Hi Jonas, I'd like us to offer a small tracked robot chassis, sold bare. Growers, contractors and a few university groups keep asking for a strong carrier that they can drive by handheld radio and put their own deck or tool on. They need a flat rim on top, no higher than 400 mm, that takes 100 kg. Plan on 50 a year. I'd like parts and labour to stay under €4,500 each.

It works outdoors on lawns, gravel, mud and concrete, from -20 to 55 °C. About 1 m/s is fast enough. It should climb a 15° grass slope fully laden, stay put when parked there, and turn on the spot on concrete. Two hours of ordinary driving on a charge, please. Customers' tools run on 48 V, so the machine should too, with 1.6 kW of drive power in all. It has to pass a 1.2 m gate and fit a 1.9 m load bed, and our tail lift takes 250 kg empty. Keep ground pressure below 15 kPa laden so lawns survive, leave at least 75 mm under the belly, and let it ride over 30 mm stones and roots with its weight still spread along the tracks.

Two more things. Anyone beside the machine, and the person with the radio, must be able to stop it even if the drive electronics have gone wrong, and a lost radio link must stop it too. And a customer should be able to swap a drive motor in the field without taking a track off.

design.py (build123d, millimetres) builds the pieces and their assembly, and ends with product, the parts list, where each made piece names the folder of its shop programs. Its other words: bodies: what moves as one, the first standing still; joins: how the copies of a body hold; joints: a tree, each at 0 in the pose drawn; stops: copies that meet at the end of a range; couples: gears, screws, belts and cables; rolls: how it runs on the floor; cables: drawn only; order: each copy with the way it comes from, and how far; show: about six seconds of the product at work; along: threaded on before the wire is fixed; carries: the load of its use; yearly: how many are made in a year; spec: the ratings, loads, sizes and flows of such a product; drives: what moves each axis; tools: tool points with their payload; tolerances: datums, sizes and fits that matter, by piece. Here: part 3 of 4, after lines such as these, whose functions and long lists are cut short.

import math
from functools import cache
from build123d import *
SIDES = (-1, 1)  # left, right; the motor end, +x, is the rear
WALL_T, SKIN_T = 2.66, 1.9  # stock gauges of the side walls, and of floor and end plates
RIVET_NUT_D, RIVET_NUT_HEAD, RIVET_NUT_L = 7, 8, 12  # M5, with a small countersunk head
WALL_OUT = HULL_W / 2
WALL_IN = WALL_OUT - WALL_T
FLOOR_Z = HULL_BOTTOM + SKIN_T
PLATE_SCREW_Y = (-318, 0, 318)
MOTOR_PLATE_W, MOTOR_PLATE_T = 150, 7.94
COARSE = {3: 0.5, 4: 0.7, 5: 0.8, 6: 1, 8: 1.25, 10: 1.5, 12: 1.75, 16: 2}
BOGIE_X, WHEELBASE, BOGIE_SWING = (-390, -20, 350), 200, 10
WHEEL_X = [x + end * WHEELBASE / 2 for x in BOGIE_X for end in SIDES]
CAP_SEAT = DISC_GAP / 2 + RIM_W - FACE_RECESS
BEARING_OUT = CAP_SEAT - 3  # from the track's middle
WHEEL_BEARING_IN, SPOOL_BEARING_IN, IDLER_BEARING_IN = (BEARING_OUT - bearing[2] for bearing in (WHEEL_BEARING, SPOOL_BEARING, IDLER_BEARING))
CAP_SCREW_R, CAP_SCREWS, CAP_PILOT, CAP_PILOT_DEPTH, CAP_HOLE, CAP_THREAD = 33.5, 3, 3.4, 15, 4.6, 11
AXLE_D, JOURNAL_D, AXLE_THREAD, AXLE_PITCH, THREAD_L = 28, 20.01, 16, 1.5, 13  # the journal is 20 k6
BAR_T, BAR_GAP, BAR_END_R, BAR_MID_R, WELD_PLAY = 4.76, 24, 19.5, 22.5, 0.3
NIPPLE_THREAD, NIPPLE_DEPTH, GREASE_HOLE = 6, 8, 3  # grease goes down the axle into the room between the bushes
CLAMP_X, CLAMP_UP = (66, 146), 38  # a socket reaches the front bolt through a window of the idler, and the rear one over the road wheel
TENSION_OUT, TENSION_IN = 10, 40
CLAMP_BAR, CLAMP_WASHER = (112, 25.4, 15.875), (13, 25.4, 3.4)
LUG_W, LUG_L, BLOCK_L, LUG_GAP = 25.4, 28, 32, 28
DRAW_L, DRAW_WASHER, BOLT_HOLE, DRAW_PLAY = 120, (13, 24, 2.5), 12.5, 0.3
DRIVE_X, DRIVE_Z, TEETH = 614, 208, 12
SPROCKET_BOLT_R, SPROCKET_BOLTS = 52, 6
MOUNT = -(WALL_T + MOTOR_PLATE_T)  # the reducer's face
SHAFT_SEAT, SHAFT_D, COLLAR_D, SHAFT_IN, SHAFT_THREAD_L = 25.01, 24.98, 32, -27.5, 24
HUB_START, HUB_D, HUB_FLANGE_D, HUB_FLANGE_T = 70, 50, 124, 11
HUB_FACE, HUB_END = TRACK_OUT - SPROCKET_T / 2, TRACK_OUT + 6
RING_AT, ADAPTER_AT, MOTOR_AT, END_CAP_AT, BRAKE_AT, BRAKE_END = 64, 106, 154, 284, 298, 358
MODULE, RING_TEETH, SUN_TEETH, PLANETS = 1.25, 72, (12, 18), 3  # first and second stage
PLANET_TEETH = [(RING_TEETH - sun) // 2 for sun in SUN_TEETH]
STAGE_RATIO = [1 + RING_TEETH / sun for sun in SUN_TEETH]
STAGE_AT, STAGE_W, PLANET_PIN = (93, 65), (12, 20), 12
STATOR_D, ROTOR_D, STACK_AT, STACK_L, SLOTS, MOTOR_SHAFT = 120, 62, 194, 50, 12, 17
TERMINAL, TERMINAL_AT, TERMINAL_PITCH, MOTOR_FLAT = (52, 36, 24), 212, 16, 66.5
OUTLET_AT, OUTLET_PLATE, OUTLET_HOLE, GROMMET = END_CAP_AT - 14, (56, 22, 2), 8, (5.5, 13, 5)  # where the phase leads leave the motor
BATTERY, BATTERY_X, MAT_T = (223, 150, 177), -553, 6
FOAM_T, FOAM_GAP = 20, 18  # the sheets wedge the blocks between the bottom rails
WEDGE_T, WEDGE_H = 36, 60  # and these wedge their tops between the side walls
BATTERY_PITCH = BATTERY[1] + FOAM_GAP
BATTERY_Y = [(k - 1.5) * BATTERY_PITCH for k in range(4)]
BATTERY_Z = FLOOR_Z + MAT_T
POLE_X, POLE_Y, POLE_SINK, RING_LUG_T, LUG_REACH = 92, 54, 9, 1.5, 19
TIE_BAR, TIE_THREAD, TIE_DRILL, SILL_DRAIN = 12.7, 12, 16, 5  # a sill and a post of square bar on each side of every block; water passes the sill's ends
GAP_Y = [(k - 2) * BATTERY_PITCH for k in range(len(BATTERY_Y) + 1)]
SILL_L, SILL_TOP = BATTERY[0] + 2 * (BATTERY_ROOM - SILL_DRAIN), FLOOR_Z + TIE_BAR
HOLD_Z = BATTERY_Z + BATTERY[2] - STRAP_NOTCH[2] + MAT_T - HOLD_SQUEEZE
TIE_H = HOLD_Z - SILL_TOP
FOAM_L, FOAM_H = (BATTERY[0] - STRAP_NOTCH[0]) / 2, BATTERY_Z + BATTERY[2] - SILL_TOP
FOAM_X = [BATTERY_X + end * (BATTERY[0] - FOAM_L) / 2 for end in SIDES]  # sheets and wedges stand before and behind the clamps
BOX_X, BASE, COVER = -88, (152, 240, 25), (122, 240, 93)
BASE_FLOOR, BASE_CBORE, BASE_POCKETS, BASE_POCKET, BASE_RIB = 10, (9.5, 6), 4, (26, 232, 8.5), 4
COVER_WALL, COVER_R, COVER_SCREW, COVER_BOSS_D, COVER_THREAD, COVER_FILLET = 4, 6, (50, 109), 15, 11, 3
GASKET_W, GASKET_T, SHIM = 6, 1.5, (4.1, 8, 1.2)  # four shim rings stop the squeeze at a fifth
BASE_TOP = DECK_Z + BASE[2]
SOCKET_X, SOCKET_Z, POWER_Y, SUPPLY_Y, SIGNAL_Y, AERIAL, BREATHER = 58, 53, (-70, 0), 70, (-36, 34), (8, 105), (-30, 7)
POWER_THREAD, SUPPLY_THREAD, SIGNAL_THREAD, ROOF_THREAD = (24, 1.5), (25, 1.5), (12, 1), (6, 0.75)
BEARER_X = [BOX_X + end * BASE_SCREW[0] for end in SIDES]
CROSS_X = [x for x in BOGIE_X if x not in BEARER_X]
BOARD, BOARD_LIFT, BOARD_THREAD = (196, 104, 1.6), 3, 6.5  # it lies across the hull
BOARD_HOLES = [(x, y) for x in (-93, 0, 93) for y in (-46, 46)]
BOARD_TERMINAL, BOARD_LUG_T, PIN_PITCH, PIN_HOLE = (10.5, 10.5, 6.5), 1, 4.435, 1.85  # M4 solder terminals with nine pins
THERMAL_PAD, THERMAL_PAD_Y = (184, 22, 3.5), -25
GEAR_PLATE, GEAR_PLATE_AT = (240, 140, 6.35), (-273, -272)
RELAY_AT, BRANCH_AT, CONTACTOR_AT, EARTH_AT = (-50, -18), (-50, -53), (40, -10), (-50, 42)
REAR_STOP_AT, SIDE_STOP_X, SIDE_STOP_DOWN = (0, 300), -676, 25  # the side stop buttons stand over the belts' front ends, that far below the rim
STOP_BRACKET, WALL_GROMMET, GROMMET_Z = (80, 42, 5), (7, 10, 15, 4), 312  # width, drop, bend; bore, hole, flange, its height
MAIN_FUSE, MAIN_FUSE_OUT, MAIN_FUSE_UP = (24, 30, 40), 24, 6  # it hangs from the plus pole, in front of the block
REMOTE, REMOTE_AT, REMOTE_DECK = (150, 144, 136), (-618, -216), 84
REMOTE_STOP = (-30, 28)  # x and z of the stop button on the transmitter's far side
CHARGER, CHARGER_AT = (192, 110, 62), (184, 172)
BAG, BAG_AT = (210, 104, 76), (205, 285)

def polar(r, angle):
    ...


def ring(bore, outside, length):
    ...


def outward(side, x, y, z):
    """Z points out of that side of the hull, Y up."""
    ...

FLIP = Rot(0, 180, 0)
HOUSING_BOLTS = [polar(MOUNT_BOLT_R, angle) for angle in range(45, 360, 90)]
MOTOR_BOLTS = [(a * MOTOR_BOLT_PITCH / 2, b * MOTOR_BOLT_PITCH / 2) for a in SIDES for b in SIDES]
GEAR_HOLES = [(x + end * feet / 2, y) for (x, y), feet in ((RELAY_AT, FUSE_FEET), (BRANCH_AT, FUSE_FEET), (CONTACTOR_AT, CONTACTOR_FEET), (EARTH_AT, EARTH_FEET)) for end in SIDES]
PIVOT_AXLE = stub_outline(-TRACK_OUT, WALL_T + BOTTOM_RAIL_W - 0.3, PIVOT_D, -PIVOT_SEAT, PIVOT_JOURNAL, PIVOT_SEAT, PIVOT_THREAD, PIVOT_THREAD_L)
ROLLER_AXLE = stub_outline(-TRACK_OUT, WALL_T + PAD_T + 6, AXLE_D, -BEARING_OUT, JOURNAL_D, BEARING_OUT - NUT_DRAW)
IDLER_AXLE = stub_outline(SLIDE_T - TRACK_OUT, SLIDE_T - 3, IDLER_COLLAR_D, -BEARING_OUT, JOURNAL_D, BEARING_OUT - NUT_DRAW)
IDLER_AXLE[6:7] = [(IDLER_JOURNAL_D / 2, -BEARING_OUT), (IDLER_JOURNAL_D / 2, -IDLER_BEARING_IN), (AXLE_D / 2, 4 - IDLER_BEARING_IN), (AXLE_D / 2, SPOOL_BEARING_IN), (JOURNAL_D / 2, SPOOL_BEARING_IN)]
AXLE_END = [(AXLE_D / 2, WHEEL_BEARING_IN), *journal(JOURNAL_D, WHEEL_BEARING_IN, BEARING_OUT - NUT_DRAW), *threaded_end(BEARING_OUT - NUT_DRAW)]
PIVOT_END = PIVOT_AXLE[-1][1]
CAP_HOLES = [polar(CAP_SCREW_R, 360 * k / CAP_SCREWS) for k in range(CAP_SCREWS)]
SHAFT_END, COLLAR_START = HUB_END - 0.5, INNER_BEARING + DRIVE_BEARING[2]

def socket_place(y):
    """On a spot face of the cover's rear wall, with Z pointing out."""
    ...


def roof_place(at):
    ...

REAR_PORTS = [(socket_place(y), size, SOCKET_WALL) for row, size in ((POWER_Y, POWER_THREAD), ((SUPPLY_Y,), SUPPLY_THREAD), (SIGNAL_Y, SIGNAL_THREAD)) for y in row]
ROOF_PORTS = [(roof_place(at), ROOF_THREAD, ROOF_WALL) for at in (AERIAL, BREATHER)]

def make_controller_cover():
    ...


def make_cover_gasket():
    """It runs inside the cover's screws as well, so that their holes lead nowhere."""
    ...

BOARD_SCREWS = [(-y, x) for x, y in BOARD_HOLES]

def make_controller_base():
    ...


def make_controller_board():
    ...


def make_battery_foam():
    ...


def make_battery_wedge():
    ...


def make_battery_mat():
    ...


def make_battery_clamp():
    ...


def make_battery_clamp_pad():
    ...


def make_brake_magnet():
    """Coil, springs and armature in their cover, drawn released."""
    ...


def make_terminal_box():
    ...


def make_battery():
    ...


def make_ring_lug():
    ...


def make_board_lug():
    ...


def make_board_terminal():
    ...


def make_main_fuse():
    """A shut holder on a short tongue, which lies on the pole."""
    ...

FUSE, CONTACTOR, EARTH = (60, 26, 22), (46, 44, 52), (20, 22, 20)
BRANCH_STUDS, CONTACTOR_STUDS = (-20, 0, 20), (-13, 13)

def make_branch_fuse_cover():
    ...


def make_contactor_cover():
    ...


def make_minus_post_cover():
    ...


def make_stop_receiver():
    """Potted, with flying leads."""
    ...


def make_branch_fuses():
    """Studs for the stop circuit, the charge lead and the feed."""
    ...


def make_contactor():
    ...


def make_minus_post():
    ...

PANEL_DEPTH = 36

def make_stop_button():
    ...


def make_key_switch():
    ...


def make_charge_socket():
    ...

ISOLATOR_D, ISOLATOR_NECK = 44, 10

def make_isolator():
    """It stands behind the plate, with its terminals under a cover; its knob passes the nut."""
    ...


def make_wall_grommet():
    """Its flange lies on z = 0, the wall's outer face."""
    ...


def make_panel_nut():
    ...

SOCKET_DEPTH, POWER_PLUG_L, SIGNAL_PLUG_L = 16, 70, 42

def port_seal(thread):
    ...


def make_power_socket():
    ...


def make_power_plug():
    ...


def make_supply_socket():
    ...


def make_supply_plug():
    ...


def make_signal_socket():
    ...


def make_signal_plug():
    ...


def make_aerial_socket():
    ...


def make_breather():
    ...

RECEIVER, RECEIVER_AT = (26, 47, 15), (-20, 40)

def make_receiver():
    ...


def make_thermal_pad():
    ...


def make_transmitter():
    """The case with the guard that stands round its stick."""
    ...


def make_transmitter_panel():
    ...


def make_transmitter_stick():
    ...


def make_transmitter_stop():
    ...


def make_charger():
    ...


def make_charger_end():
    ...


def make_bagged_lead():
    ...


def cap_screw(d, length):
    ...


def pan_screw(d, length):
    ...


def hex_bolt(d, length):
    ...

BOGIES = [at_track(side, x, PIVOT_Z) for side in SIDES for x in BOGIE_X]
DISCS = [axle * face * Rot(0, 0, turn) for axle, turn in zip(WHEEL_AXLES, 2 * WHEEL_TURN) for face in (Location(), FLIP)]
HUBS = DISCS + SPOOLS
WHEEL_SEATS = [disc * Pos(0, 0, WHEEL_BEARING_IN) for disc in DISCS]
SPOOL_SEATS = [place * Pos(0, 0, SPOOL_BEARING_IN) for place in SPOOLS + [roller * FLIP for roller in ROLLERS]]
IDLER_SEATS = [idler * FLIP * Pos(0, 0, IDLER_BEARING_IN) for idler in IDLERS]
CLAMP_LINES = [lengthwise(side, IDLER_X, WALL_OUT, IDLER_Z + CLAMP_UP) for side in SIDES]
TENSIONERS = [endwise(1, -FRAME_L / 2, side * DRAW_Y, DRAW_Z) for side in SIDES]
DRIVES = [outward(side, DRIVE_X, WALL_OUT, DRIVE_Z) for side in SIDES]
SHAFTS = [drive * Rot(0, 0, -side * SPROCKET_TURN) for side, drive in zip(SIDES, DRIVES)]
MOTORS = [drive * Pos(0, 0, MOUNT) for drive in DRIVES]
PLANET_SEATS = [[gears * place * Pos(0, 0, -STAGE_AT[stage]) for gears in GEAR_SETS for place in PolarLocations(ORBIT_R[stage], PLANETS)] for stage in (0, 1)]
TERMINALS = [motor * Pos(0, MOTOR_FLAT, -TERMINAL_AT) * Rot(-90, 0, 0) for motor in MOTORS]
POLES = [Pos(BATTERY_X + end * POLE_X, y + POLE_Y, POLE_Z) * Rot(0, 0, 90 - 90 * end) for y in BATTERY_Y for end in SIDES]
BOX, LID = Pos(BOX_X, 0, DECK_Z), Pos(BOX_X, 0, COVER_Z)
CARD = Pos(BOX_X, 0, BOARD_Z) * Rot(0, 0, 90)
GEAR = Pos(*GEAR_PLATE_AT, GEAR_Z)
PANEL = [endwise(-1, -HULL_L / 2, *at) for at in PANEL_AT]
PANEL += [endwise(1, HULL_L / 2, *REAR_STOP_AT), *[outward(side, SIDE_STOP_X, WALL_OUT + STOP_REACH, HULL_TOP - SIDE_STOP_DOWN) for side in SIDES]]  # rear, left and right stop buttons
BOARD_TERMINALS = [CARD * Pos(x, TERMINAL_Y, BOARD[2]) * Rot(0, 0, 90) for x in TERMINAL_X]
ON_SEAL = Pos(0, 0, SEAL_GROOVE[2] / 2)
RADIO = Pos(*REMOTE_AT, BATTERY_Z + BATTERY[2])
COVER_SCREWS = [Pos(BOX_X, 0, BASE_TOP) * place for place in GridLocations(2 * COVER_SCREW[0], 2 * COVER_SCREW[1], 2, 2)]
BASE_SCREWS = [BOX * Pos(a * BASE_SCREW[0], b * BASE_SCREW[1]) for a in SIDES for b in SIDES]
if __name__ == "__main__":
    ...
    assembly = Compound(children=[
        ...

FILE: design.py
        *[place * make_brake_magnet() for place in MOTORS],  # Brake magnet
        *[place * make_terminal_box() for place in TERMINALS],  # Terminal box
        *[place * Pos(0, 0, TERMINAL[2] - 3.5) * pan_screw(4, 25) for place in TERMINALS],  # Terminal box screw

        BOX * make_controller_base(),  # Controller base-1
        Pos(BOX_X, 0, BASE_TOP) * make_cover_gasket(),  # Cover gasket-1
        *[place * ring(*SHIM) for place in COVER_SCREWS],  # Cover shim
        LID * make_controller_cover(),  # Controller cover-1
        CARD * make_controller_board(),  # Controller board-1
        CARD * Pos(0, THERMAL_PAD_Y, -BOARD_LIFT) * make_thermal_pad(),  # Thermal pad-1
        *[CARD * Pos(x, y, -BOARD_LIFT) * ring(3.2, 6, BOARD_LIFT) for x, y in BOARD_HOLES],  # Board spacer
        *[CARD * Pos(x, y, BOARD[2]) * pan_screw(3, 10) for x, y in BOARD_HOLES],  # Board screw
        *[place * make_board_terminal() for place in BOARD_TERMINALS],  # Board terminal
        *[place * Pos(0, 0, BOARD_TERMINAL[2]) * make_board_lug() for place in BOARD_TERMINALS],  # Board lug
        *[place * Pos(0, 0, BOARD_TERMINAL[2] + BOARD_LUG_T) * pan_screw(4, 6) for place in BOARD_TERMINALS],  # Board terminal screw
        *[place * Pos(0, 0, -BASE_FLOOR) * FLIP * cap_screw(4, 20) for place in COVER_SCREWS],  # Cover screw
        *[place * Pos(0, 0, BASE[2] - BASE_CBORE[1]) * cap_screw(5, 30) for place in BASE_SCREWS],  # Base screw
        *[LID * socket_place(y) * make_power_socket() for y in POWER_Y],  # Power socket
        *[LID * socket_place(y) * make_power_plug() for y in POWER_Y],  # Power plug
        *[LID * socket_place(y) * ON_SEAL * port_seal(POWER_THREAD[0]) for y in POWER_Y],  # Power socket seal
        LID * socket_place(SUPPLY_Y) * make_supply_socket(),  # Supply socket-1
        LID * socket_place(SUPPLY_Y) * make_supply_plug(),  # Supply plug-1
        LID * socket_place(SUPPLY_Y) * ON_SEAL * port_seal(SUPPLY_THREAD[0]),  # Supply socket seal-1
        *[LID * socket_place(y) * make_signal_socket() for y in SIGNAL_Y],  # Signal socket
        *[LID * socket_place(y) * make_signal_plug() for y in SIGNAL_Y],  # Signal plug
        *[LID * socket_place(y) * ON_SEAL * port_seal(SIGNAL_THREAD[0]) for y in SIGNAL_Y],  # Signal socket seal
        LID * roof_place(AERIAL) * make_aerial_socket(),  # Aerial socket-1
        LID * roof_place(BREATHER) * make_breather(),  # Breather-1
        *[LID * roof_place(at) * ON_SEAL * port_seal(ROOF_THREAD[0]) for at in (AERIAL, BREATHER)],  # Roof seal
        LID * Pos(*RECEIVER_AT, COVER[2] - COVER_WALL - RECEIVER[2]) * make_receiver(),  # Receiver-1

        *[Pos(BATTERY_X, y, FLOOR_Z) * make_battery_mat() for y in BATTERY_Y],  # Battery mat
        *[Pos(BATTERY_X, y, BATTERY_Z) * make_battery() for y in BATTERY_Y],  # Battery
        *[Pos(x, y + FOAM_T / 2, SILL_TOP + FOAM_H / 2) * Rot(90, 0, 0) * make_battery_foam() for y in GAP_Y for x in FOAM_X],  # Battery foam
        *[Pos(x, side * (WALL_IN + 2 * BATTERY_PITCH + FOAM_T / 2) / 2, BATTERY_Z + BATTERY[2] - WEDGE_H / 2) * make_battery_wedge() for side in SIDES for x in FOAM_X],  # Battery wedge
        *[Pos(BATTERY_X, y, HOLD_Z - MAT_T) * make_battery_clamp_pad() for y in GAP_Y],  # Battery clamp pad
        *[Pos(BATTERY_X, y, HOLD_Z) * make_battery_clamp() for y in GAP_Y],  # Battery clamp
        *[Pos(BATTERY_X, y, HOLD_Z + WALL_T) * hex_bolt(6, 10) for y in GAP_Y],  # Battery clamp bolt with thread lock

        POLES[0] * make_main_fuse(),  # Main fuse-1
        *[place * make_ring_lug() for place in POLES[1:]],  # Battery terminal lug
        *[place * Pos(0, 0, RING_LUG_T) * hex_bolt(6, 10) for place in POLES],  # Battery terminal bolt
        GEAR * Pos(*RELAY_AT) * make_stop_receiver(),  # Stop receiver-1
        GEAR * Pos(*BRANCH_AT) * make_branch_fuses(),  # Branch fuses-1
        GEAR * Pos(*BRANCH_AT) * make_branch_fuse_cover(),  # Branch fuse cover-1
        GEAR * Pos(*CONTACTOR_AT) * make_contactor(),  # Contactor-1
        GEAR * Pos(*CONTACTOR_AT) * make_contactor_cover(),  # Contactor cover-1
        GEAR * Pos(*EARTH_AT) * make_minus_post(),  # Minus terminal post-1
        GEAR * Pos(*EARTH_AT) * make_minus_post_cover(),  # Minus post cover-1
        *[GEAR * Pos(x, y, 4) * pan_screw(5, 12) for x, y in GEAR_HOLES],  # Switchgear screw
        *[place * make_stop_button() for place in [PANEL[0], *PANEL[4:]]],  # Emergency stop button
        *[outward(side, SIDE_STOP_X, WALL_OUT, GROMMET_Z) * make_wall_grommet() for side in SIDES],  # Wall grommet
        PANEL[1] * make_key_switch(),  # Key switch-1
        PANEL[2] * make_charge_socket(),  # Charge socket-1
        PANEL[3] * Pos(0, 0, -SKIN_T) * make_isolator(),  # Battery isolator-1
        *[place * make_panel_nut() for place in [*(fitting * Pos(0, 0, -SKIN_T) * FLIP for fitting in PANEL[:3]), PANEL[3], PANEL[4] * Pos(0, 0, -SKIN_T) * FLIP, *(fitting * Pos(0, 0, -BAR_T) * FLIP for fitting in PANEL[5:])]],  # Panel nut
        RADIO * make_transmitter(),  # Transmitter-1
        RADIO * Pos(0, 0, REMOTE_DECK - 16) * make_transmitter_panel(),  # Transmitter panel-1
        RADIO * Pos(0, -18, REMOTE_DECK) * make_transmitter_stick(),  # Transmitter stick-1
        RADIO * Pos(REMOTE_STOP[0], REMOTE[1] / 2, REMOTE_STOP[1]) * Rot(-90, 0, 0) * make_transmitter_stop(),  # Transmitter stop button-1
        Pos(*CHARGER_AT, FLOOR_Z) * make_charger(),  # Charger-1
        *[Pos(*CHARGER_AT, FLOOR_Z) * Rot(0, 0, turn) * Pos(CHARGER[0] / 2 - 4, 0, 0) * make_charger_end() for turn in (0, 180)],  # Charger end
        Pos(*BAG_AT, FLOOR_Z) * make_bagged_lead(),  # Bagged mains lead-1
    ])


# ================================================================ product
HAND = {-1: "left", 1: "right"}
UP, DOWN, AXLE_WAY = [0, 0, 1], [0, 0, -1], [0, -1, 0]  # a positive turn about AXLE_WAY drives forward


def n(piece, *numbers):
    """Copies of a piece, counted from 0."""
    return [f"{piece}-{k + 1}" for k in numbers]


def each(piece, count, group=0):
    """The copies of one group, where each group has that many."""
    return n(piece, *range(group * count, (group + 1) * count))


def spot(place, *local):
    return [round(v, 3) for v in (place * Pos(*(local or (0, 0, 0)))).position]


def way(place, sign=1):
    return [round(sign * v, 5) for v in Plane(place).z_dir]


def put(copies, direction=UP, travel=60):
    return {"put": copies, "from": direction, "travel": travel}


def thread(male, d, start, end, pitch=None):
    return {"male": male, "d": d, "pitch": pitch or COARSE[d], "from": list(start), "to": list(end)}


def made(name, material, finish, threads=()):
    return {name: {"folder": name.lower().replace(" ", "_"), "material": material, "finish": finish, **({"threads": list(threads)} if threads else {})}}


def bought(name, what, finish=None, grams=None, material=None, **more):
    return {name: {"bought": what, **{word: value for word, value in (("finish", finish), ("grams", grams), ("material", material)) if value}, **more}}


def end_thread(outline, sign=1, pitch=AXLE_PITCH):
    (r, start), (_, end) = outline[-4], outline[-1]
    return thread(True, round(2 * r), (0, 0, sign * start), (0, 0, sign * end), pitch)


def port_thread(size):
    return [thread(True, size[0], (0, 0, 0), (0, 0, -8), size[1])]


S235, S355, C45, ALUMINIUM, BLACK, NYLON = "mild steel S235", "structural steel S355", "steel C45", "aluminium 6061-T6", "#141416 paint", "#19191b plastic"
ORANGE, BRIGHT, GREEN = "#ee4a22 paint", "aluminium", "#12281c plastic"
GEAR_MOTOR = "brushless gear motor 48 V 800 W 3000 rpm with Hall encoder, planetary gearbox 35:1 and spring-applied brake 4 N m"
RADIO_SET, CHARGER_UNIT = "radio transmitter 2.4 GHz with one stick, start button and latching stop button", "lead-acid charger 48 V 6 A"
POWER_PAIR, SIGNAL_PAIR = "round connector M24, 3 poles 50 A, keyed", "round connector M12, 7 poles 3 A, keyed"
SUPPLY_PAIR = "round connector M25, 2 poles 100 A and a pilot pole 5 A, keyed"  # neither its thread nor its poles fit a motor's
WHEEL_BALLS, SPOOL_BALLS, IDLER_BALLS = "sealed double-row ball bearing 3204-2RS C3, 20 x 47 x 20.6", "sealed ball bearing 6204-2RS C3, 20 x 47 x 14", "sealed ball bearing 6206-2RS C3, 30 x 62 x 16"
DRIVE_BALLS = "sealed ball bearing 6305-2RS, 25 x 62 x 17"
BRANCH_UNIT, POST_UNIT = "two-way fuse holder with blade fuses 3 A and 10 A, 58 V, and terminal cover", "insulated terminal post M6 100 A with cover"
CONTACTOR_UNIT = "DC contactor 100 A with terminal cover, coil 48 V with suppressor, precharge resistor 1 k"
CAP_THREADS = [thread(False, 4, (x, y, CAP_SEAT), (x, y, CAP_SEAT - CAP_THREAD)) for x, y in CAP_HOLES]

pieces = {
    **made("Floor", S235, BLACK), **made("Side wall", S235, BLACK), **made("Front plate", S235, BLACK), **made("Rear plate", S235, BLACK),
    **made("Top rail", S235, BLACK), **made("Bottom rail", S235, BLACK), **made("Corner post", S235, BLACK), **made("Battery stop", S235, BLACK),
    **made("Top end tube", S235, BLACK), **made("Bottom end tube", S235, BLACK), **made("Cross member", S235, BLACK), **made("Box bearer", S235, BLACK),
    **made("Motor plate", S235, BLACK, [thread(False, 8, (x, y, MOTOR_PLATE_T), (x, y, 0)) for x, y in HOUSING_BOLTS + MOTOR_BOLTS]),
    **made("Tension pad", S235, BLACK), **made("Roller post", S235, BLACK), **made("Stop key", S355, BLACK), **made("Stop bracket", S235, BLACK),
    **made("Switchgear plate", S235, BLACK, [thread(False, 5, (x, y, GEAR_PLATE[2]), (x, y, 0)) for x, y in GEAR_HOLES]),
    **made("Tension lug", S355, BLACK), **made("Tension nut block", S355, BLACK, [thread(False, 12, (0, 0, LUG_W), (0, 0, 0))]),
    **made("Pivot axle", S355, BLACK, [end_thread(PIVOT_AXLE), thread(False, NIPPLE_THREAD, (0, 0, PIVOT_END), (0, 0, PIVOT_END - NIPPLE_DEPTH))]),
    **made("Roller axle", S355, BLACK, [end_thread(ROLLER_AXLE)]),
    **made("Idler axle", S355, BLACK, [end_thread(IDLER_AXLE)]),
    **made("Wheel axle", S355, BLACK, [end_thread(AXLE_END, sign) for sign in SIDES]),
    **made("Bogie boss", S355, BLACK), **made("Bogie bar", S235, BLACK), **made("Bogie fork", S235, BLACK),
    **made("Idler slide", S355, BLACK), **made("Clamp bar", S235, BLACK, [thread(False, 12, (x, 0, 0), (x, 0, -CLAMP_BAR[2])) for x in CLAMP_X]),
    **made("Road wheel", "PA6-GF30", NYLON), **made("Hub cap", "PA6-GF30", NYLON), **made("Wheel insert", ALUMINIUM, "#141416 anodised"),
    **made("Idler", ALUMINIUM, BLACK, CAP_THREADS), **made("Top roller", ALUMINIUM, BLACK, CAP_THREADS),
    **made("Bearing spacer", S235, "zinc steel"), **made("Drive housing", C45, BLACK), **made("Seal sleeve", "stainless steel 304", "stainless steel"),
    **made("Drive shaft", C45, "blackened steel", [thread(False, 10, (0, 0, SHAFT_END), (0, 0, SHAFT_END - SHAFT_THREAD_L))]),
    **made("Sprocket hub", C45, BLACK, [thread(False, 8, (*at, HUB_FACE), (*at, HUB_FACE - HUB_FLANGE_T)) for k in range(SPROCKET_BOLTS) for at in [polar(SPROCKET_BOLT_R, 360 * k / SPROCKET_BOLTS)]]),
    **made("Sprocket", C45, BLACK), **made("End washer", S235, BLACK),
    **made("Controller base", ALUMINIUM, ORANGE, [thread(False, 3, (x, y, BASE[2]), (x, y, BASE[2] - BOARD_THREAD)) for x, y in BOARD_SCREWS]),
    **made("Controller cover", "aluminium A356", ORANGE,
           [thread(False, 4, (a * COVER_SCREW[0], b * COVER_SCREW[1], 0), (a * COVER_SCREW[0], b * COVER_SCREW[1], COVER_THREAD)) for a in SIDES for b in SIDES]
           + [thread(False, d, spot(place), spot(place, 0, 0, -wall), pitch) for place, (d, pitch), wall in REAR_PORTS + ROOF_PORTS]),
    **made("Controller board", "FR4", "green plastic"), **made("Battery foam", "foam", "#e8e8ea plastic"), **made("Battery mat", "rubber EPDM", "black rubber"),
    **made("Battery wedge", "foam", "#e8e8ea plastic"), **made("Cover gasket", "rubber EPDM", "black rubber"),
    **made("Battery sill", S235, BLACK), **made("Battery post", S235, BLACK, [thread(False, 6, (0, 0, TIE_H), (0, 0, TIE_H - TIE_THREAD))]),
    **made("Battery clamp", S235, "zinc steel"), **made("Battery clamp pad", "rubber EPDM", "black rubber"),

    **bought("Track", "endless rubber track belt 148 x 60 x 57 links, steel cords and cores", "#2b2d30 rubber", 9000, "rubber NR"),
    **bought("Wheel bearing outer ring", WHEEL_BALLS, "steel", 112, "bearing steel 100Cr6"), **bought("Wheel bearing inner ring", WHEEL_BALLS, "steel", 48, "bearing steel 100Cr6"),
    **bought("Spool bearing outer ring", SPOOL_BALLS, "steel", 74, "bearing steel 100Cr6"), **bought("Spool bearing inner ring", SPOOL_BALLS, "steel", 32, "bearing steel 100Cr6"),
    **bought("Idler bearing outer ring", IDLER_BALLS, "steel", 136, "bearing steel 100Cr6"), **bought("Idler bearing inner ring", IDLER_BALLS, "steel", 64, "bearing steel 100Cr6"),
    **bought("Drive bearing outer ring", DRIVE_BALLS, "steel", 165, "bearing steel 100Cr6"), **bought("Drive bearing inner ring", DRIVE_BALLS, "steel", 65, "bearing steel 100Cr6"),
    **bought("Pivot bush", "flanged bronze bush 20 x 23 x 21.5", "bronze", 21, "phosphor bronze"),
    **bought("Pivot seal", "ORING 30x2"), **bought("Power socket seal", "ORING 26x1.5"), **bought("Supply socket seal", "ORING 27x1.5"),
    **bought("Signal socket seal", "ORING 14x1.5"), **bought("Roof seal", "ORING 8x1.5"),
    **bought("Grease nipple", "grease nipple DIN 71412 A, M6 x 1", "zinc steel", 3, "free-cutting steel 11SMnPb30", threads=[thread(True, NIPPLE_THREAD, (0, 0, 0), (0, 0, -5.5))]),
    **bought("Lip seal", "radial shaft seal 32 x 47 x 7", "black rubber", 10, "rubber NBR"),
    **bought("Key", "parallel key DIN 6885 B 8 x 7 x 25", "steel", 11, C45),
    **bought("Rivet nut", "blind rivet nut M5, knurled, small countersunk head", "zinc steel", 1.8, "cold-heading steel C10C", threads=[thread(False, 5, (0, 0, 0), (0, 0, -RIVET_NUT_L))]),
    # plate, switchgear, base, cover and board screws go in with a weak thread lock
    **bought("Plate screw", "ISO7045 M5x12"), **bought("Switchgear screw", "ISO7045 M5x12"), **bought("Hub cap screw", "TAPPING 4.2x16"),
    **bought("Spool cap screw with thread lock", "ISO7045 M4x12"), **bought("Board terminal screw", "ISO7045 M4x6"), **bought("Motor screw with thread lock", "ISO4762 M8x20", "blackened steel"),
    **bought("Pivot washer", "large washer ISO 7093, 15 x 44 x 3", "blackened steel", 32, C45), **bought("Pivot nut", "ISO10511 M14x1.5", "blackened steel"),
    **bought("Axle washer", "small washer ISO 7092, 17 x 28 x 2.5", "zinc steel", 7.6, C45), **bought("Axle nut with thread lock", "ISO4035 M16x1.5"),
    **bought("Clamp washer", "wedge-lock washer pair 13 x 25.4 x 3.4", "zinc steel", 9, C45), **bought("Clamp bolt", "ISO4017 M12x45", "blackened steel"),
    **bought("Tension washer", "ISO7089 M12", "blackened steel"), **bought("Tension screw", "ISO4017 M12x120", "blackened steel"), **bought("Tension lock nut", "ISO7040 M12"),
    **bought("Drive screw with thread lock", "ISO4762 M8x20", "blackened steel"), **bought("Sprocket screw with thread lock", "ISO4762 M8x20", "blackened steel"),
    **bought("End bolt with thread lock", "ISO4017 M10x25", "blackened steel"), **bought("Terminal box screw", "ISO7045 M4x25"),
    **bought("Board screw", "ISO7045 M3x10"), **bought("Cover screw", "ISO4762 M4x20"), **bought("Base screw", "ISO4762 M5x30"), **bought("Battery terminal bolt", "ISO4017 M6x10"),
    **bought("Battery clamp bolt with thread lock", "ISO4017 M6x10"),
    **bought("Board spacer", "spacer 3.2 x 6 x 3", "brass", 0.5, "brass C360"), **bought("Cover shim", "shim ring DIN 988, 4 x 8 x 1.2", "stainless steel", 0.35, "stainless steel 304"),
    **bought("Board terminal", "solder terminal block M4, 85 A", "tin", 5, "brass C360", threads=[thread(False, 4, (0, 0, BOARD_TERMINAL[2]), (0, 0, 0.5))]),
    **bought("Board lug", "ring terminal M4 for 4 to 6 mm2", "tin", 2, "copper"),
    **bought("Thermal pad", "thermal gap pad 184 x 22 x 3.5, 5 W/mK", "light blue plastic", 40, "silicone"),

    **bought("Reducer housing", GEAR_MOTOR, BLACK, 1300, "aluminium A380"),
    **bought("Reducer ring gear", GEAR_MOTOR, BRIGHT, 1350, "alloy steel 42CrMo4"), **bought("Reducer adapter", GEAR_MOTOR, BLACK, 600, "aluminium A380"),
    **bought("Output carrier", GEAR_MOTOR, "steel", 800, "alloy steel 42CrMo4"), **bought("First carrier", GEAR_MOTOR, "steel", 300, "alloy steel 42CrMo4"),
    **bought("First planet", GEAR_MOTOR, "steel", 90, "case-hardening steel 16MnCr5"), **bought("Second planet", GEAR_MOTOR, "steel", 120, "case-hardening steel 16MnCr5"),
    **bought("Output bearing", GEAR_MOTOR, "steel", 190, "bearing steel 100Cr6"), **bought("Rotor bearing", GEAR_MOTOR, "steel", 65, "bearing steel 100Cr6"),
    **bought("Motor housing", GEAR_MOTOR, BRIGHT, 1100, "aluminium 6063-T6", threads=[thread(False, 4, (0, MOTOR_FLAT, -TERMINAL_AT), (0, MOTOR_FLAT - 6, -TERMINAL_AT))]),
    **bought("Motor outlet plate", GEAR_MOTOR, "zinc steel", 12, "aluminium A380"), **bought("Motor grommet", GEAR_MOTOR, "black rubber", 1, "rubber EPDM"),
    **bought("Motor stator", GEAR_MOTOR, "dark grey paint", 2100, "electrical steel M400-50A"), **bought("Motor winding", GEAR_MOTOR, "copper", 900, "copper"),
    **bought("Motor rotor", GEAR_MOTOR, "steel", 1500, C45), **bought("Motor end cap", GEAR_MOTOR, BRIGHT, 350, "aluminium A380"),
    **bought("Hall encoder", GEAR_MOTOR, "green plastic", 15, "FR4"), **bought("Brake disc", GEAR_MOTOR, "grey paint", 120, "bakelite"), **bought("Brake magnet", GEAR_MOTOR, BLACK, 1100, S235),
    **bought("Terminal box", "three-way terminal box, M5 studs, 60 A", "#f0b92c plastic", 35, "PA6 V0"),

    **bought("Power socket", POWER_PAIR, "chrome", 35, "zinc", threads=port_thread(POWER_THREAD)), **bought("Power plug", POWER_PAIR, "chrome", 70, "zinc"),
    **bought("Supply socket", SUPPLY_PAIR, "chrome", 40, "zinc", threads=port_thread(SUPPLY_THREAD)), **bought("Supply plug", SUPPLY_PAIR, "chrome", 78, "zinc"),
    **bought("Signal socket", SIGNAL_PAIR, "chrome", 8, "zinc", threads=port_thread(SIGNAL_THREAD)), **bought("Signal plug", SIGNAL_PAIR, "chrome", 14, "zinc"),
    **bought("Aerial socket", "coaxial bulkhead antenna socket", "brass", 5, "brass C360", threads=port_thread(ROOF_THREAD)),
    **bought("Breather", "membrane breather plug M6 x 0.75, IP67", "stainless steel", 4, "stainless steel 303", threads=port_thread(ROOF_THREAD)),
    **bought("Receiver", "radio receiver 2.4 GHz 5 V, fail-safe, with antenna lead", "black plastic", 15, "ABS"),
    **bought("Battery", "sealed lead-acid battery 12 V 58 Ah, 223 x 150 x 177", "#17181a plastic", 14000, "ABS",
             threads=[thread(False, 6, (end * POLE_X, POLE_Y, BATTERY[2] - POLE_SINK), (end * POLE_X, POLE_Y, BATTERY[2] - POLE_SINK - 12)) for end in SIDES]),
    **bought("Battery terminal lug", "ring terminal M6 for 10 mm2", "copper", 5, "copper"),
    **bought("Main fuse", "battery terminal fuse 50 A 58 V in its shut holder", "black plastic", 70, "PA6-GF30 V0"),
    **bought("Battery isolator", "battery isolator switch 100 A 60 V with terminal cover", "red plastic", 110, "PA6-GF30 V0", threads=[thread(True, 22, (0, 0, 0), (0, 0, ISOLATOR_NECK), 1)]),
    **bought("Stop receiver", "radio stop receiver 48 V, fail-safe, with a latching safety relay 3 A", "black plastic", 60, "PA6-GF30 V0"),
    **bought("Branch fuses", BRANCH_UNIT, "black plastic", 60, "PA6-GF30 V0"), **bought("Branch fuse cover", BRANCH_UNIT, "black plastic", 6, "PA6 V0"),
    **bought("Contactor", CONTACTOR_UNIT, "black plastic", 330, "PA6-GF30 V0"), **bought("Contactor cover", CONTACTOR_UNIT, "black plastic", 7, "PA6 V0"),
    **bought("Minus terminal post", POST_UNIT, "black plastic", 35, "PA6-GF30 V0"), **bought("Minus post cover", POST_UNIT, "black plastic", 2, "PA6 V0"),
    **{name: piece for names in (("Emergency stop button", "emergency stop button 22 mm, latching, 60 V 3 A, with potted back and leads", "red plastic"), ("Key switch", "key switch 22 mm, 60 V 3 A, with potted back and leads", "chrome"),
                                 ("Charge socket", "charge socket 22 mm, 60 V 10 A, with cap", "black plastic"))
       for name, piece in bought(*names, 45, "PA6 V0", threads=[thread(True, 22, (0, 0, 0), (0, 0, -14), 1)]).items()},
    **bought("Wall grommet", "rubber grommet for a 10 mm hole, 7 mm bore", "black rubber", 1, "rubber EPDM"),
    **bought("Panel nut", "panel nut M22 x 1", "black plastic", 3, "PA6", threads=[thread(False, 22, (0, 0, 0), (0, 0, 5), 1)]),
    **bought("Transmitter", RADIO_SET, GREEN, 750, "ABS"), **bought("Transmitter panel", RADIO_SET, BRIGHT, 150, "aluminium 5052-H32"), **bought("Transmitter stick", RADIO_SET, "black rubber", 60, "ABS"),
    **bought("Transmitter stop button", RADIO_SET, "red plastic", 12, "ABS"),
    **bought("Charger", CHARGER_UNIT, "#3b3e42 paint", 1200, "aluminium 6063-T6"), **bought("Charger end", CHARGER_UNIT, "black plastic", 40, "ABS"),
    **bought("Bagged mains lead", "the charger's mains and output leads, coiled in their bag", "#33373d plastic", 350, "PVC"),
}

bodies, joints, couples, stops, joins = {"hull": []}, [], [], [], []
hull_steps, gear_steps = [], []


def weld(copy, *others):  # MIG
    joins.extend([copy, other, "weld"] for other in others)


def hinge(name, on, place, copies, **more):
    bodies[name] = copies
    joints.append({"name": name, "type": "hinge", "on": on, "moves": name, "at": spot(place), "axis": AXLE_WAY, **more})


def rings(bearing, k):
    return n(f"{bearing} bearing outer ring", k) + n(f"{bearing} bearing inner ring", k)


def cap_screws(hub):
    return each("Hub cap screw", CAP_SCREWS, hub) if hub < len(DISCS) else each("Spool cap screw with thread lock", CAP_SCREWS, hub - len(DISCS))


def wheel(name, on, side, parts, hub, bearings, spacer=None):
    """A disc or spool that the track turns: its joint, and its bearings (rings, seat) pressed and bonded into its first part on the bench."""
    outer_rings = [outer for (outer, _), _ in bearings]
    hinge(name, on, HUBS[hub] * Pos(0, 0, (SPOOL_BEARING_IN + BEARING_OUT) / 2), [*parts, *outer_rings, *n("Hub cap", hub), *cap_screws(hub)])
    couples.append({"follows": name, "drive": f"{HAND[side]} sprocket", "between": [parts[-1], f"Sprocket-{SIDES.index(side) + 1}"], "belt": f"Track-{SIDES.index(side) + 1}"})
    joins.extend([outer, parts[0], "press"] for outer in outer_rings)
    joins.extend([moulding, parts[0], "overmould"] for moulding in parts[1:])
    steps = [put(pair, way(seat), 30) for pair, seat in bearings]
    steps[1:1] = [put(spacer, way(bearings[1][1]), 130)] if spacer else []
    return {"group": name, "steps": [{"put": parts[:1]}, *(put([moulding], way(HUBS[hub]), 30) for moulding in parts[1:]), *steps]}


def close_hubs(hubs):
    out = way(HUBS[hubs[0]])
    return [*(put(n(piece, *hubs), out, 25) for piece in ("Axle washer", "Axle nut with thread lock", "Hub cap")), put([screw for hub in hubs for screw in cap_screws(hub)], out, 25)]


# ---- the hull is welded from the floor up
CROSS_TUBES = each("Cross member", len(CROSS_X)) + each("Box bearer", len(BEARER_X))
SILLS, TIE_POSTS = each("Battery sill", len(GAP_Y)), each("Battery post", len(GAP_Y))
hull_steps += [{"put": ["Floor-1"]}, put(each("Bottom rail", 2))]
for s, side in enumerate(SIDES):
    out, wall, low, high = [0, side, 0], f"Side wall-{s + 1}", f"Bottom rail-{s + 1}", f"Top rail-{s + 1}"
    hull_steps += [put([wall], out), put(each("Pivot axle", 3, s), out), put(each("Stop key", 3, s), out, 150)]
    weld(low, "Floor-1", wall, *CROSS_TUBES, *each("Bottom end tube", 2))
    weld(high, wall, *each("Top end tube", 2))
    for axle, key in zip(each("Pivot axle", 3, s), each("Stop key", 3, s)):
        weld(axle, wall, low, key)
        weld(key, wall)
    for standing in (*each("Corner post", 2, s), *n("Motor plate", s), *n("Roller post", s)):
        weld(standing, low, high, wall)
    weld(f"Tension pad-{s + 1}", low, wall, f"Corner post-{2 * s + 1}")
    weld(f"Roller axle-{s + 1}", wall, f"Roller post-{s + 1}")
    weld(f"Tension lug-{s + 1}", wall)
    weld(f"Stop bracket-{s + 1}", wall)
weld("Floor-1", *CROSS_TUBES, *each("Bottom end tube", 2), *each("Battery stop", 2), *SILLS)
for sill, post in zip(SILLS, TIE_POSTS):
    weld(sill, post)
weld("Switchgear plate-1", "Cross member-1", "Box bearer-1")
hull_steps += [put(CROSS_TUBES + each("Bottom end tube", 2) + each("Battery stop", 2) + SILLS, UP, 280), put(["Switchgear plate-1", *TIE_POSTS], UP, 250),
               put(each("Corner post", 4) + each("Motor plate", 2) + each("Roller post", 2), UP, 250), put(each("Tension pad", 2), UP, 250), put(each("Top rail", 2)), put(each("Top end tube", 2)),
               *[put(n("Roller axle", s) + n("Tension lug", s) + n("Stop bracket", s), [0, side, 0]) for s, side in enumerate(SIDES)],
               *[put(each("Rivet nut", 6, e), [end, 0, 0], 20) for e, end in enumerate(SIDES)], put(each("Rivet nut", 4, 3), UP, 230)]
nut_seats = [f"{tube} end tube-{e}" for e in (1, 2) for tube in ("Bottom", "Top") for _ in PLATE_SCREW_Y] + n("Box bearer", 0, 0, 1, 1)
joins += [[f"Rivet nut-{k + 1}", tube, "crimp"] for k, tube in enumerate(nut_seats)]

# ---- running gear and drives
for s, side in enumerate(SIDES):
    hand, out, back = HAND[side], [0, side, 0], [0, -side, 0]
    sprocket, slide, screw = f"{hand} sprocket", f"{hand} tension slide", f"{hand} tension screw"

    # gear motor, drive cartridge and sprocket
    hinge(sprocket, "hull", DRIVES[s], [*(f"{piece}-{s + 1}" for piece in ("Drive shaft", "Seal sleeve", "Sprocket hub", "Sprocket", "End washer", "End bolt with thread lock", "Output carrier")),
                                        *each("Drive bearing inner ring", 2, s), *n("Key", s), *each("Sprocket screw with thread lock", SPROCKET_BOLTS, s)])
    hinge(f"{hand} first carrier", "hull", MOTORS[s] * Pos(0, 0, -STAGE_AT[0]), n("First carrier", s))
    hinge(f"{hand} rotor", "hull", MOTORS[s] * Pos(0, 0, -STACK_AT), n("Motor rotor", s) + n("Brake disc", s))
    couples.append({"follows": f"{hand} first carrier", "drive": sprocket, "ratio": STAGE_RATIO[1], "between": n("First carrier", s) + n("Output carrier", s), "unit": True})
    couples.append({"follows": f"{hand} rotor", "drive": f"{hand} first carrier", "ratio": STAGE_RATIO[0], "between": n("Motor rotor", s) + n("First carrier", s), "unit": True})
    for stage, (piece, carrier) in enumerate((("First planet", f"{hand} first carrier"), ("Second planet", sprocket))):
        for k in range(PLANETS):
            name, copy = f"{hand} {piece.lower()} {k + 1}", n(piece, PLANETS * s + k)
            hinge(name, carrier, PLANET_SEATS[stage][PLANETS * s + k], copy)
            couples.append({"follows": name, "drive": carrier, "ratio": -RING_TEETH / PLANET_TEETH[stage], "between": copy + n("Reducer ring gear", s), "unit": True})
    unit = [f"{piece}-{s + 1}" for piece in ("Reducer housing", "Reducer ring gear", "Reducer adapter", "Output carrier", "First carrier", "Motor housing", "Motor stator", "Motor winding",
                                             "Motor outlet plate", "Motor rotor", "Motor end cap", "Hall encoder", "Brake disc", "Brake magnet")]
    unit += each("First planet", PLANETS, s) + each("Second planet", PLANETS, s) + each("Output bearing", 2, s) + each("Rotor bearing", 2, s) + each("Motor grommet", 3, s)
    joins += [[copy, f"Drive shaft-{s + 1}", "press"] for copy in each("Drive bearing inner ring", 2, s) + n("Key", s)] + [[f"Lip seal-{s + 1}", f"Drive housing-{s + 1}", "press"]]
    gear_steps += [
        {"group": f"{hand} cartridge", "steps": [
            {"put": n("Drive shaft", s)},
            *[put(n("Drive bearing outer ring", 2 * s + k) + n("Drive bearing inner ring", 2 * s + k), direction, 80) for k, direction in enumerate((back, out))],
            put(n("Drive housing", s), out, 120), put(n("Lip seal", s), out), put(n("Seal sleeve", s), out),
            put(n("Key", s), [round(v, 5) for v in Plane(SHAFTS[s]).x_dir], 70)]},
        put([f"@{hand} cartridge"], out, 70), put(each("Drive screw with thread lock", 4, s), out, 45),
        # the housing's bore centres the gear motor, which also comes out this way with the track on and the other motor in place
        {"put": unit, "path": [[0, -22 * side, 0], [-150, 0, 0], [0, -45 * side, 0], [0, 0, 260]]},
        *[{"put": each("Motor screw with thread lock", 2, 2 * s + k), "path": [[0, -60 * side, 0], [-130 * side * end, 0, 0], [0, 0, 260]]} for k, end in enumerate(SIDES)],
        put(n("Sprocket hub", s), out, 50), put(n("Sprocket", s), out, 30),
        put(each("Sprocket screw with thread lock", SPROCKET_BOLTS, s) + n("End washer", s), out, 30), put(n("End bolt with thread lock", s), out, 35),
        put(n("Terminal box", s), UP, 90), put(n("Terminal box screw", s), UP, 90)]

    # tensioner, idler and top roller
    idler, roller = len(DISCS) + s, len(DISCS) + 2 + s
    bodies[slide] = [*n("Idler slide", s), *n("Idler axle", s), *n("Tension nut block", s), *n("Clamp bar", s), *each("Clamp washer", 2, s), *each("Clamp bolt", 2, s),
                     *n("Spool bearing inner ring", s), *n("Idler bearing inner ring", s), *n("Axle washer", idler), *n("Axle nut with thread lock", idler)]
    bodies[screw] = n("Tension screw", s) + n("Tension washer", s) + n("Tension lock nut", s)
    joints.append({"name": slide, "type": "slide", "on": "hull", "moves": slide, "at": spot(CLAMP_LINES[s]), "axis": [1, 0, 0], "range": [-TENSION_OUT, TENSION_IN],
                   "holds_by": [f"Clamp bar-{s + 1}", f"Tension pad-{s + 1}"]})
    joints.append({"name": screw, "type": "hinge", "on": "hull", "moves": screw, "at": spot(TENSIONERS[s]), "axis": [-1, 0, 0],
                   "range": [-360 * TENSION_OUT / COARSE[12], 360 * TENSION_IN / COARSE[12]]})
    couples.append({"follows": slide, "drive": screw, "ratio": COARSE[12] / 360, "between": n("Tension nut block", s) + n("Tension screw", s)})
    stops += [{"joint": slide, "at": end, "between": [f"Clamp bolt-{2 * s + 1}", f"Tension pad-{s + 1}"]} for end in (-TENSION_OUT, TENSION_IN)]
    weld(f"Idler slide-{s + 1}", f"Idler axle-{s + 1}", f"Tension nut block-{s + 1}")
    gear_steps += [
        {"group": slide, "steps": [{"put": n("Idler slide", s)}, put(n("Idler axle", s) + n("Tension nut block", s), out, 30)]},
        put(n("Tension washer", s), [-1, 0, 0], 10), put(n("Tension screw", s), [-1, 0, 0], DRAW_L + 10), {"put": n("Tension lock nut", s), "path": [[DRAW_L, 0, 0], [0, 200 * side, 0]]},
        {"put": [f"@{slide}"], "path": [[70, 0, 0], [0, 200 * side, 0]]},
        # both clamp bolts go in snug and guide the slide; they are tightened once the track is tensioned, the front one through the idler's window
        {"put": n("Clamp bar", s), "path": [[0, -45 * side, 0], [0, 0, 230]]}, put(each("Clamp washer", 2, s), out, 160), put(each("Clamp bolt", 2, s), out, 190),
        wheel(f"{hand} idler", slide, side, n("Idler", s), idler, [(rings("Spool", s), SPOOL_SEATS[s]), (rings("Idler", s), IDLER_SEATS[s])]),
        wheel(f"{hand} top roller", "hull", side, n("Top roller", s), roller, [(rings("Spool", k), SPOOL_SEATS[k]) for k in (2 + s, 4 + s)], n("Bearing spacer", s)),
        put([f"@{hand} idler"], out, 140), put([f"@{hand} top roller"], out, 140), *close_hubs((idler, roller))]

    # bogies, each built on the bench with its four discs
    for k, where in enumerate(("front", "middle", "rear")):
        b, bogie = len(BOGIE_X) * s + k, f"{hand} {where} bogie"
        boss, bar, fork, axles, discs = f"Bogie boss-{b + 1}", f"Bogie bar-{b + 1}", f"Bogie fork-{b + 1}", each("Wheel axle", 2, b), range(4 * b, 4 * b + 4)
        hinge(bogie, "hull", BOGIES[b], [boss, bar, fork, *axles, *each("Pivot bush", 2, b), *each("Pivot seal", 2, b), *n("Wheel bearing inner ring", *discs), *n("Axle washer", *discs), *n("Axle nut with thread lock", *discs)],
              range=[-BOGIE_SWING, BOGIE_SWING])
        stops += [{"joint": bogie, "at": end * BOGIE_SWING, "between": [fork, f"Stop key-{b + 1}"]} for end in SIDES]
        for plate in (bar, fork):
            weld(plate, boss, *axles)
        joins += [[bush, boss, "press"] for bush in each("Pivot bush", 2, b)]
        names = {d: f"{hand} road wheel {d // 2 % len(WHEEL_X) + 1} {('outer', 'inner')[d % 2]}" for d in discs}
        gear_steps += [wheel(names[d], bogie, side, n("Wheel insert", d) + n("Road wheel", d), d, [(rings("Wheel", d), WHEEL_SEATS[d])]) for d in discs]
        steps = [{"put": [boss]}, put([fork], back, 30), put([bar], out, 30), put(axles, out, 100)]
        for face, direction in enumerate((out, back)):
            steps += [put(n("Pivot bush", 2 * b + face), direction, 30), put(n("Pivot seal", 2 * b + face), direction, 10), *[put([f"@{names[d]}"], direction, 50) for d in discs[face::2]], *close_hubs(discs[face::2])]
        gear_steps += [{"group": bogie, "steps": steps}, put([f"@{bogie}"], out, 150)]
    # The track is endless: with the slide run right in it is levered over sprocket and idler, then tensioned
    gear_steps += [put(each("Pivot washer", 3, s), out), put(each("Pivot nut", 3, s), out), put(each("Grease nipple", 3, s), out), {"put": n("Track", s), "in_place": "wound"}]

# ---- electrics, end plates, batteries
PLUG_WAY = way(socket_place(0))
joins += [[f"Wall grommet-{s + 1}", f"Side wall-{s + 1}", "press"] for s in (0, 1)]
joins += [["Receiver-1", "Controller cover-1", "glue"], ["Thermal pad-1", "Controller base-1", "glue"], *[[mat, "Floor-1", "glue"] for mat in each("Battery mat", 4)],
          ["Transmitter-1", "Battery-1", "rests"], ["Charger-1", "Floor-1", "rests"], ["Bagged mains lead-1", "Floor-1", "rests"]]
# Each block is clamped down on its mat between the two angles. The foam sheets stand on the sills and are wedged in
joins += [[sheet, sill, "rests"] for k, sill in enumerate(SILLS) for sheet in each("Battery foam", 2, k)]
joins += [[wedge, f"Side wall-{s + 1}", "glue"] for s in (0, 1) for wedge in each("Battery wedge", 2, s)] + [[copy, "Controller board-1", "solder"] for copy in each("Board terminal", len(BOARD_TERMINALS))]
HOLD_WAYS = [((1, 2, 3), [[0, 0, 120]]), *(((post,), [[0, 0, 25], [0, -40 * side, 0], [0, 0, 95]]) for post, side in zip((0, 4), SIDES))]
fitting_steps = [
    {"put": ["Branch fuses-1", "Branch fuse cover-1"], "path": [[0, 20, 0], [0, 0, 250]]},
    put(["Stop receiver-1", "Contactor-1", "Contactor cover-1", "Minus terminal post-1", "Minus post cover-1"], UP, 250), put(each("Switchgear screw", len(GEAR_HOLES)), UP, 250),
    {"group": "cover", "steps": [{"put": ["Controller cover-1"]}, put(["Receiver-1"], DOWN, 100), put(each("Roof seal", 2), UP, 10), put(["Aerial socket-1", "Breather-1"], UP, 15),
                                 put([*each("Power socket seal", 2), "Supply socket seal-1", *each("Signal socket seal", 2)], PLUG_WAY, 10),
                                 *[put(n(f"{kind} socket", k) + n(f"{kind} plug", k), PLUG_WAY, 25) for kind, count in (("Power", 2), ("Supply", 1), ("Signal", 2)) for k in range(count)]]},
    {"group": "board", "steps": [{"put": ["Controller board-1"]}, put(each("Board terminal", len(BOARD_TERMINALS)), UP, 10)]},
    # the leads are long enough for the cover to lie beside the base while their lugs and plugs go on
    {"group": "control box", "steps": [{"put": ["Controller base-1"]}, put(["Thermal pad-1", *each("Board spacer", len(BOARD_HOLES))], UP, 10), put(["@board"], UP, 10),
                                       put(each("Board screw", len(BOARD_HOLES)), UP, 20), put(["Cover gasket-1"], UP, 50), put(each("Cover shim", 4), UP, 50),
                                       put(each("Board lug", len(BOARD_TERMINALS)), UP, 40), put(each("Board terminal screw", len(BOARD_TERMINALS)), UP, 40),
                                       put(["@cover"], UP, 50), put(each("Cover screw", 4), DOWN, 40)]},
    put(["@control box"], UP, 250), put(each("Base screw", 4), UP, 220),
    {"group": "front panel", "steps": [{"put": ["Front plate-1"]}, put(["Emergency stop button-1", "Key switch-1", "Charge socket-1"], [-1, 0, 0], 45), put(each("Panel nut", 3), [1, 0, 0], 45),
                                       put(["Battery isolator-1"], [1, 0, 0], 45), put(["Panel nut-4"], [-1, 0, 0], 45)]},
    {"group": "rear panel", "steps": [{"put": ["Rear plate-1"]}, put(["Emergency stop button-2"], [1, 0, 0], 45), put(["Panel nut-5"], [-1, 0, 0], 45)]},
    put(["@front panel"], [-1, 0, 0]), put(each("Plate screw", 6), [-1, 0, 0], 15), put(["@rear panel"], [1, 0, 0]), put(each("Plate screw", 6, 1), [1, 0, 0], 15),
    *[put(n("Wall grommet", s) + n("Emergency stop button", 2 + s), [0, side, 0], 45) for s, side in enumerate(SIDES)],
    *[put(n("Panel nut", 5 + s), [0, -side, 0], 45) for s, side in enumerate(SIDES)],
    *[{"put": each("Battery wedge", 2, s), "path": [[0, -60 * side, 0], [0, 0, 160]]} for s, side in enumerate(SIDES)],
    put(each("Battery mat", 4), UP, 280), put(each("Battery", 4), UP, 280), put(each("Battery foam", 2 * len(GAP_Y)), UP, 280),
    # the clamps are bolted hard onto their posts before any lead goes on; the two outer ones go in under the top rails
    *[{"put": n(piece, *posts), "path": path} for piece in ("Battery clamp pad", "Battery clamp", "Battery clamp bolt with thread lock") for posts, path in HOLD_WAYS],
    put(["Main fuse-1", *each("Battery terminal lug", len(POLES) - 1)], UP, 130), put(each("Battery terminal bolt", len(POLES)), UP, 100),

    {"put": ["Bagged mains lead-1"], "path": [[0, -30, 0], [0, 0, 280]]}, put(["Charger-1", *each("Charger end", 2)], UP, 280), put(["Transmitter-1", "Transmitter panel-1", "Transmitter stick-1", "Transmitter stop button-1"], UP, 100)]


def lead(d, colour, *points):
    """A cable in the hull through these points; each runs on toward the next."""
    at = [Vector(point) for point in points]
    runs = [(b - a).normalized() for a, b in zip(at, at[1:])]
    ways = [runs[0], *((a + b).normalized() for a, b in zip(runs, runs[1:])), runs[-1]]
    return {"d": d, "finish": f"{colour} rubber", "through": [["hull", [round(v, 1) for v in point], [round(v, 3) for v in heading]] for point, heading in zip(at, ways)]}


# Supply rails
#   48 V, 40 A lasting and 80 A for seconds: four 12 V blocks in series - 50 A main fuse on the plus pole - isolator - contactor - 100 A supply plug - bridges (10 and 6 mm2)
#   48 V, 1.5 A: isolator - 3 A fuse - key switch - emergency stops at the front, right, rear and left - stop receiver - contactor coil, and the supply plug's pilot pole - brakes and step-down converter;
#                key, any hull button, the transmitter's stop button or a lost radio link cuts both drives and lets both brakes fall, whatever the controller does;
#                the stop receiver then stays open until the transmitter's start button is pressed, from outside the machine's path
#   48 V, 6 A: charge socket - 10 A fuse - isolator, and back from the minus post
#   12 V, 1 A from the board's step-down converter: gate drivers;  5 V, 0.1 A: Hall sensors and receiver;  3.3 V: controller
# Loads and inputs
#   left and right motor, 19 A, 38 A peak: one three-phase bridge each - power plug - phase cable (3 x 4 mm2) - terminal box - winding
#   Hall encoders and 48 V 0.5 A brakes: Hall inputs and one low-side switch each - signal plug - seven-core lead - end cap
#   receiver: throttle and steering pulses to the radio plug; its antenna lead passes the socket in the cover
PHASES = ("#1f9e78", "#e2bb32", "#3a72d0")  # green, yellow, blue
TERMINAL_Z, TERMINAL_MID = DRIVE_Z + MOTOR_FLAT + TERMINAL[2] / 2, WALL_OUT + MOUNT - TERMINAL_AT
OUTLET_Y, HALL_Y = WALL_OUT + MOUNT - OUTLET_AT, WALL_OUT + MOUNT - (END_CAP_AT + BRAKE_AT) / 2
SPLIT = {-1: (566, -252, 293), 1: (604, 282, 312)}  # where each phase cable's sheath ends
SUPPLY_SPLIT = (-420, -30, 268)


def on_socket(y, *lengths, across=(0, 0)):
    return [spot(LID * socket_place(y), *across, length) for length in lengths]


def on_pole(k, *lengths):
    return [spot(POLES[k], length, 0, 3.5) for length in lengths]


def on_board(x, y, *heights):
    return [spot(CARD, x, y, BOARD[2] + height) for height in heights]


def on_stud(at, x, body, dx=0, dy=0):
    """Two points that leave a stud of the switchgear sideways."""
    return [spot(GEAR, at[0] + x + k * dx, at[1] + k * dy, body[2] + 8) for k in (3, 18)]


def on_coil(end):
    """Two points that leave the contactor's coil: plus at -1, minus at 1."""
    return [spot(GEAR, CONTACTOR_AT[0] - 8, CONTACTOR_AT[1] + end * (CONTACTOR[1] / 2 + out), 28) for out in (0, 8)]


def behind_panel(k, across):
    return [spot(PANEL[k], across, 0, -PANEL_DEPTH - length) for length in (0, 3)]


def on_relay(x, y):
    """Two points that leave an end or a side of the stop receiver."""
    return [spot(GEAR, RELAY_AT[0] + x * (FUSE[0] / 2 + out), RELAY_AT[1] + y * (FUSE[1] / 2 + out), 15) for out in (0, 10)]


def on_isolator(side):
    return [spot(PANEL[3], -side * (ISOLATOR_D / 2 + out), 0, -SKIN_T - 26) for out in (0, 10)]


def along_wall(lane):
    """From behind the front plate, over the left battery wedge, toward the switchgear; the leads lie side by side."""
    x, y = -713 + 4 * lane, -372 + 5 * lane
    return [(x, -170, 258), (x, -296, 264), (x + 16, y + 28, 272), (-666, y + 2, 274), (-640, y, 274), (-600, y, 274), (-490, y, 274), (-460, y, 274), (-440, y, 272), (-416, y + 2, 254)]


def side_stop(side, lane):
    """From a side stop button's back, over the belt and through the wall; lane 1 leads to the rear, -1 to the front."""
    x = SIDE_STOP_X + 1.4 * lane
    return [*behind_panel(5 + (side > 0), -4 * side * lane), *[(x, side * y, z) for y, z in ((440, 322), (404, GROMMET_Z), (388, GROMMET_Z), (372, GROMMET_Z))]]


def round_rear(side):
    """From a side stop button, under the top rail and behind the rear plate, to the rear stop button."""
    run = ((-669, 360, 313), (-650, 356, 316), (-610, 356, 316), (600, 356, 316), (650, 356, 316), (690, 340, 316), (708, 305, 316), (712, 260, 316), (712, 90, 316), (712, 60, 316), (694, 32, 313), (676, 13, 305))
    return [*side_stop(side, 1), *[(x, side * y, z) for x, y, z in run], *behind_panel(4, 4 * side)[::-1]]


def service_loop(y, across, terminal):
    """From a socket to the far wall of the control box, and back to a lug on the board."""
    x = spot(BOARD_TERMINALS[terminal])[1]
    over = [(10, y + across, 60), (-34, y + across, 70), (-49, (y + across + x) / 2, 59), (-36, x, 47), (-10, x, 46), (3, x, 34), (8, x, 19)]
    return [*on_socket(y, -SOCKET_DEPTH, -SOCKET_DEPTH - 8, across=(0, across)), *(spot(LID, *point) for point in over), spot(BOARD_TERMINALS[terminal], LUG_REACH, 0, BOARD_TERMINAL[2] + 2.5)]


def in_cover(*points):
    return [spot(LID, *point) for point in points]


cables = [
    # phase cables
    lead(14, "black", *on_socket(POWER_Y[0], POWER_PLUG_L, 95), (135, -20, 200), (241, 30, 200), (356, 2, 200), (416, -60, 200), (437, -150, 200), (445, -240, 210), (480, -305, 245), (535, -305, 282), SPLIT[-1]),
    lead(14, "black", *on_socket(POWER_Y[1], POWER_PLUG_L, 95), (150, 10, 176), (260, -5, 172), (370, -30, 222), (455, -5, 258), (520, 80, 292), (580, 150, 311), (655, 195, 313), (692, 262, 306), (668, 328, 304),
         (614, 332, 309), SPLIT[1]),
    *[lead(4, colour, SPLIT[side], (DRIVE_X + (k - 1) * 13 + (SPLIT[side][0] - DRIVE_X) * 0.4, side * (TERMINAL_MID + 55), TERMINAL_Z + 8),
           *[(DRIVE_X + (k - 1) * TERMINAL_PITCH, side * (TERMINAL_MID + out), TERMINAL_Z) for out in (24, 10)]) for side in SIDES for k, colour in enumerate(PHASES[::-side])],
    *[lead(5, colour, *[(DRIVE_X + (k - 1) * TERMINAL_PITCH, side * y, z) for y, z in ((TERMINAL_MID - 10, TERMINAL_Z), (TERMINAL_MID - 19, TERMINAL_Z + 1), (OUTLET_Y + 28, TERMINAL_Z + 9), (OUTLET_Y + 15, TERMINAL_Z + 15),
                                                                                      (OUTLET_Y + 3, TERMINAL_Z + 9), (OUTLET_Y, TERMINAL_Z - 2), (OUTLET_Y, TERMINAL_Z - 12), (OUTLET_Y, TERMINAL_Z - 23))])
      for side in SIDES for k, colour in enumerate(PHASES[::-side])],
    # Hall and brake leads, with their spare length in loops
    lead(5, "black", *on_socket(SIGNAL_Y[0], SIGNAL_PLUG_L, 60), (90, -10, 186), (130, -20, 130), (110, -70, 95), (130, -120, 92), (200, -110, 92), (250, -60, 95), (300, -50, 125), (350, -70, 136), (420, -90, 130), (490, -95, 190),
         (540, -85, 285), (590, -HALL_Y, 312), (DRIVE_X, -HALL_Y, 292), (DRIVE_X, -HALL_Y, 282)),
    lead(5, "black", *on_socket(SIGNAL_Y[1], SIGNAL_PLUG_L, 60), (90, 40, 182), (170, 50, 130), (260, 60, 120), (330, 95, 135), (400, 170, 135), (400, 250, 132), (440, 280, 120), (480, 220, 125), (490, 130, 190),
         (540, 90, 250), (575, HALL_Y, 296), (602, HALL_Y, 303), (DRIVE_X, HALL_Y, 288), (DRIVE_X, HALL_Y, 282)),
    # supply cable and its three cores
    lead(13, "black", *on_socket(SUPPLY_Y, POWER_PLUG_L, 90), (112, 92, 208), (125, 150, 213), (50, 195, 215), (-104, 235, 215), (-267, 262, 220), (-368, 215, 232), (-412, 100, 255), SUPPLY_SPLIT),
    lead(6, "red", SUPPLY_SPLIT, (-424, -110, 276), (-418, -190, 268), (-360, -235, 245), (-270, -235, 215), (-222, -240, 192), *on_stud(CONTACTOR_AT, CONTACTOR_STUDS[1], CONTACTOR, dy=1)[::-1]),
    lead(6, "black", SUPPLY_SPLIT, (-410, -90, 250), (-380, -140, 200), (-335, -175, 162), *on_stud(EARTH_AT, 0, EARTH, dy=1)[::-1]),
    lead(2.5, "red", SUPPLY_SPLIT, (-428, -110, 286), (-424, -200, 280), (-380, -270, 250), (-300, -312, 205), (-252, -324, 172), *on_coil(-1)[::-1]),
    # main fuse, isolator, contactor; links between the blocks; battery minus
    lead(7, "red", *[spot(POLES[0], MAIN_FUSE_OUT + MAIN_FUSE[0] / 2, MAIN_FUSE[1] / 2 + out, -24) for out in (0, 10)], *on_isolator(1)[::-1]),
    lead(7, "red", *on_isolator(-1), (-690, -342, 242), (-682, -349, 266), (-664, -350, 276), (-630, -350, 276), (-470, -350, 276), (-440, -350, 275), (-400, -350, 260), (-320, -348, 228), (-258, -334, 200),
         *on_stud(CONTACTOR_AT, CONTACTOR_STUDS[0], CONTACTOR, dy=-1.5)[::-1]),
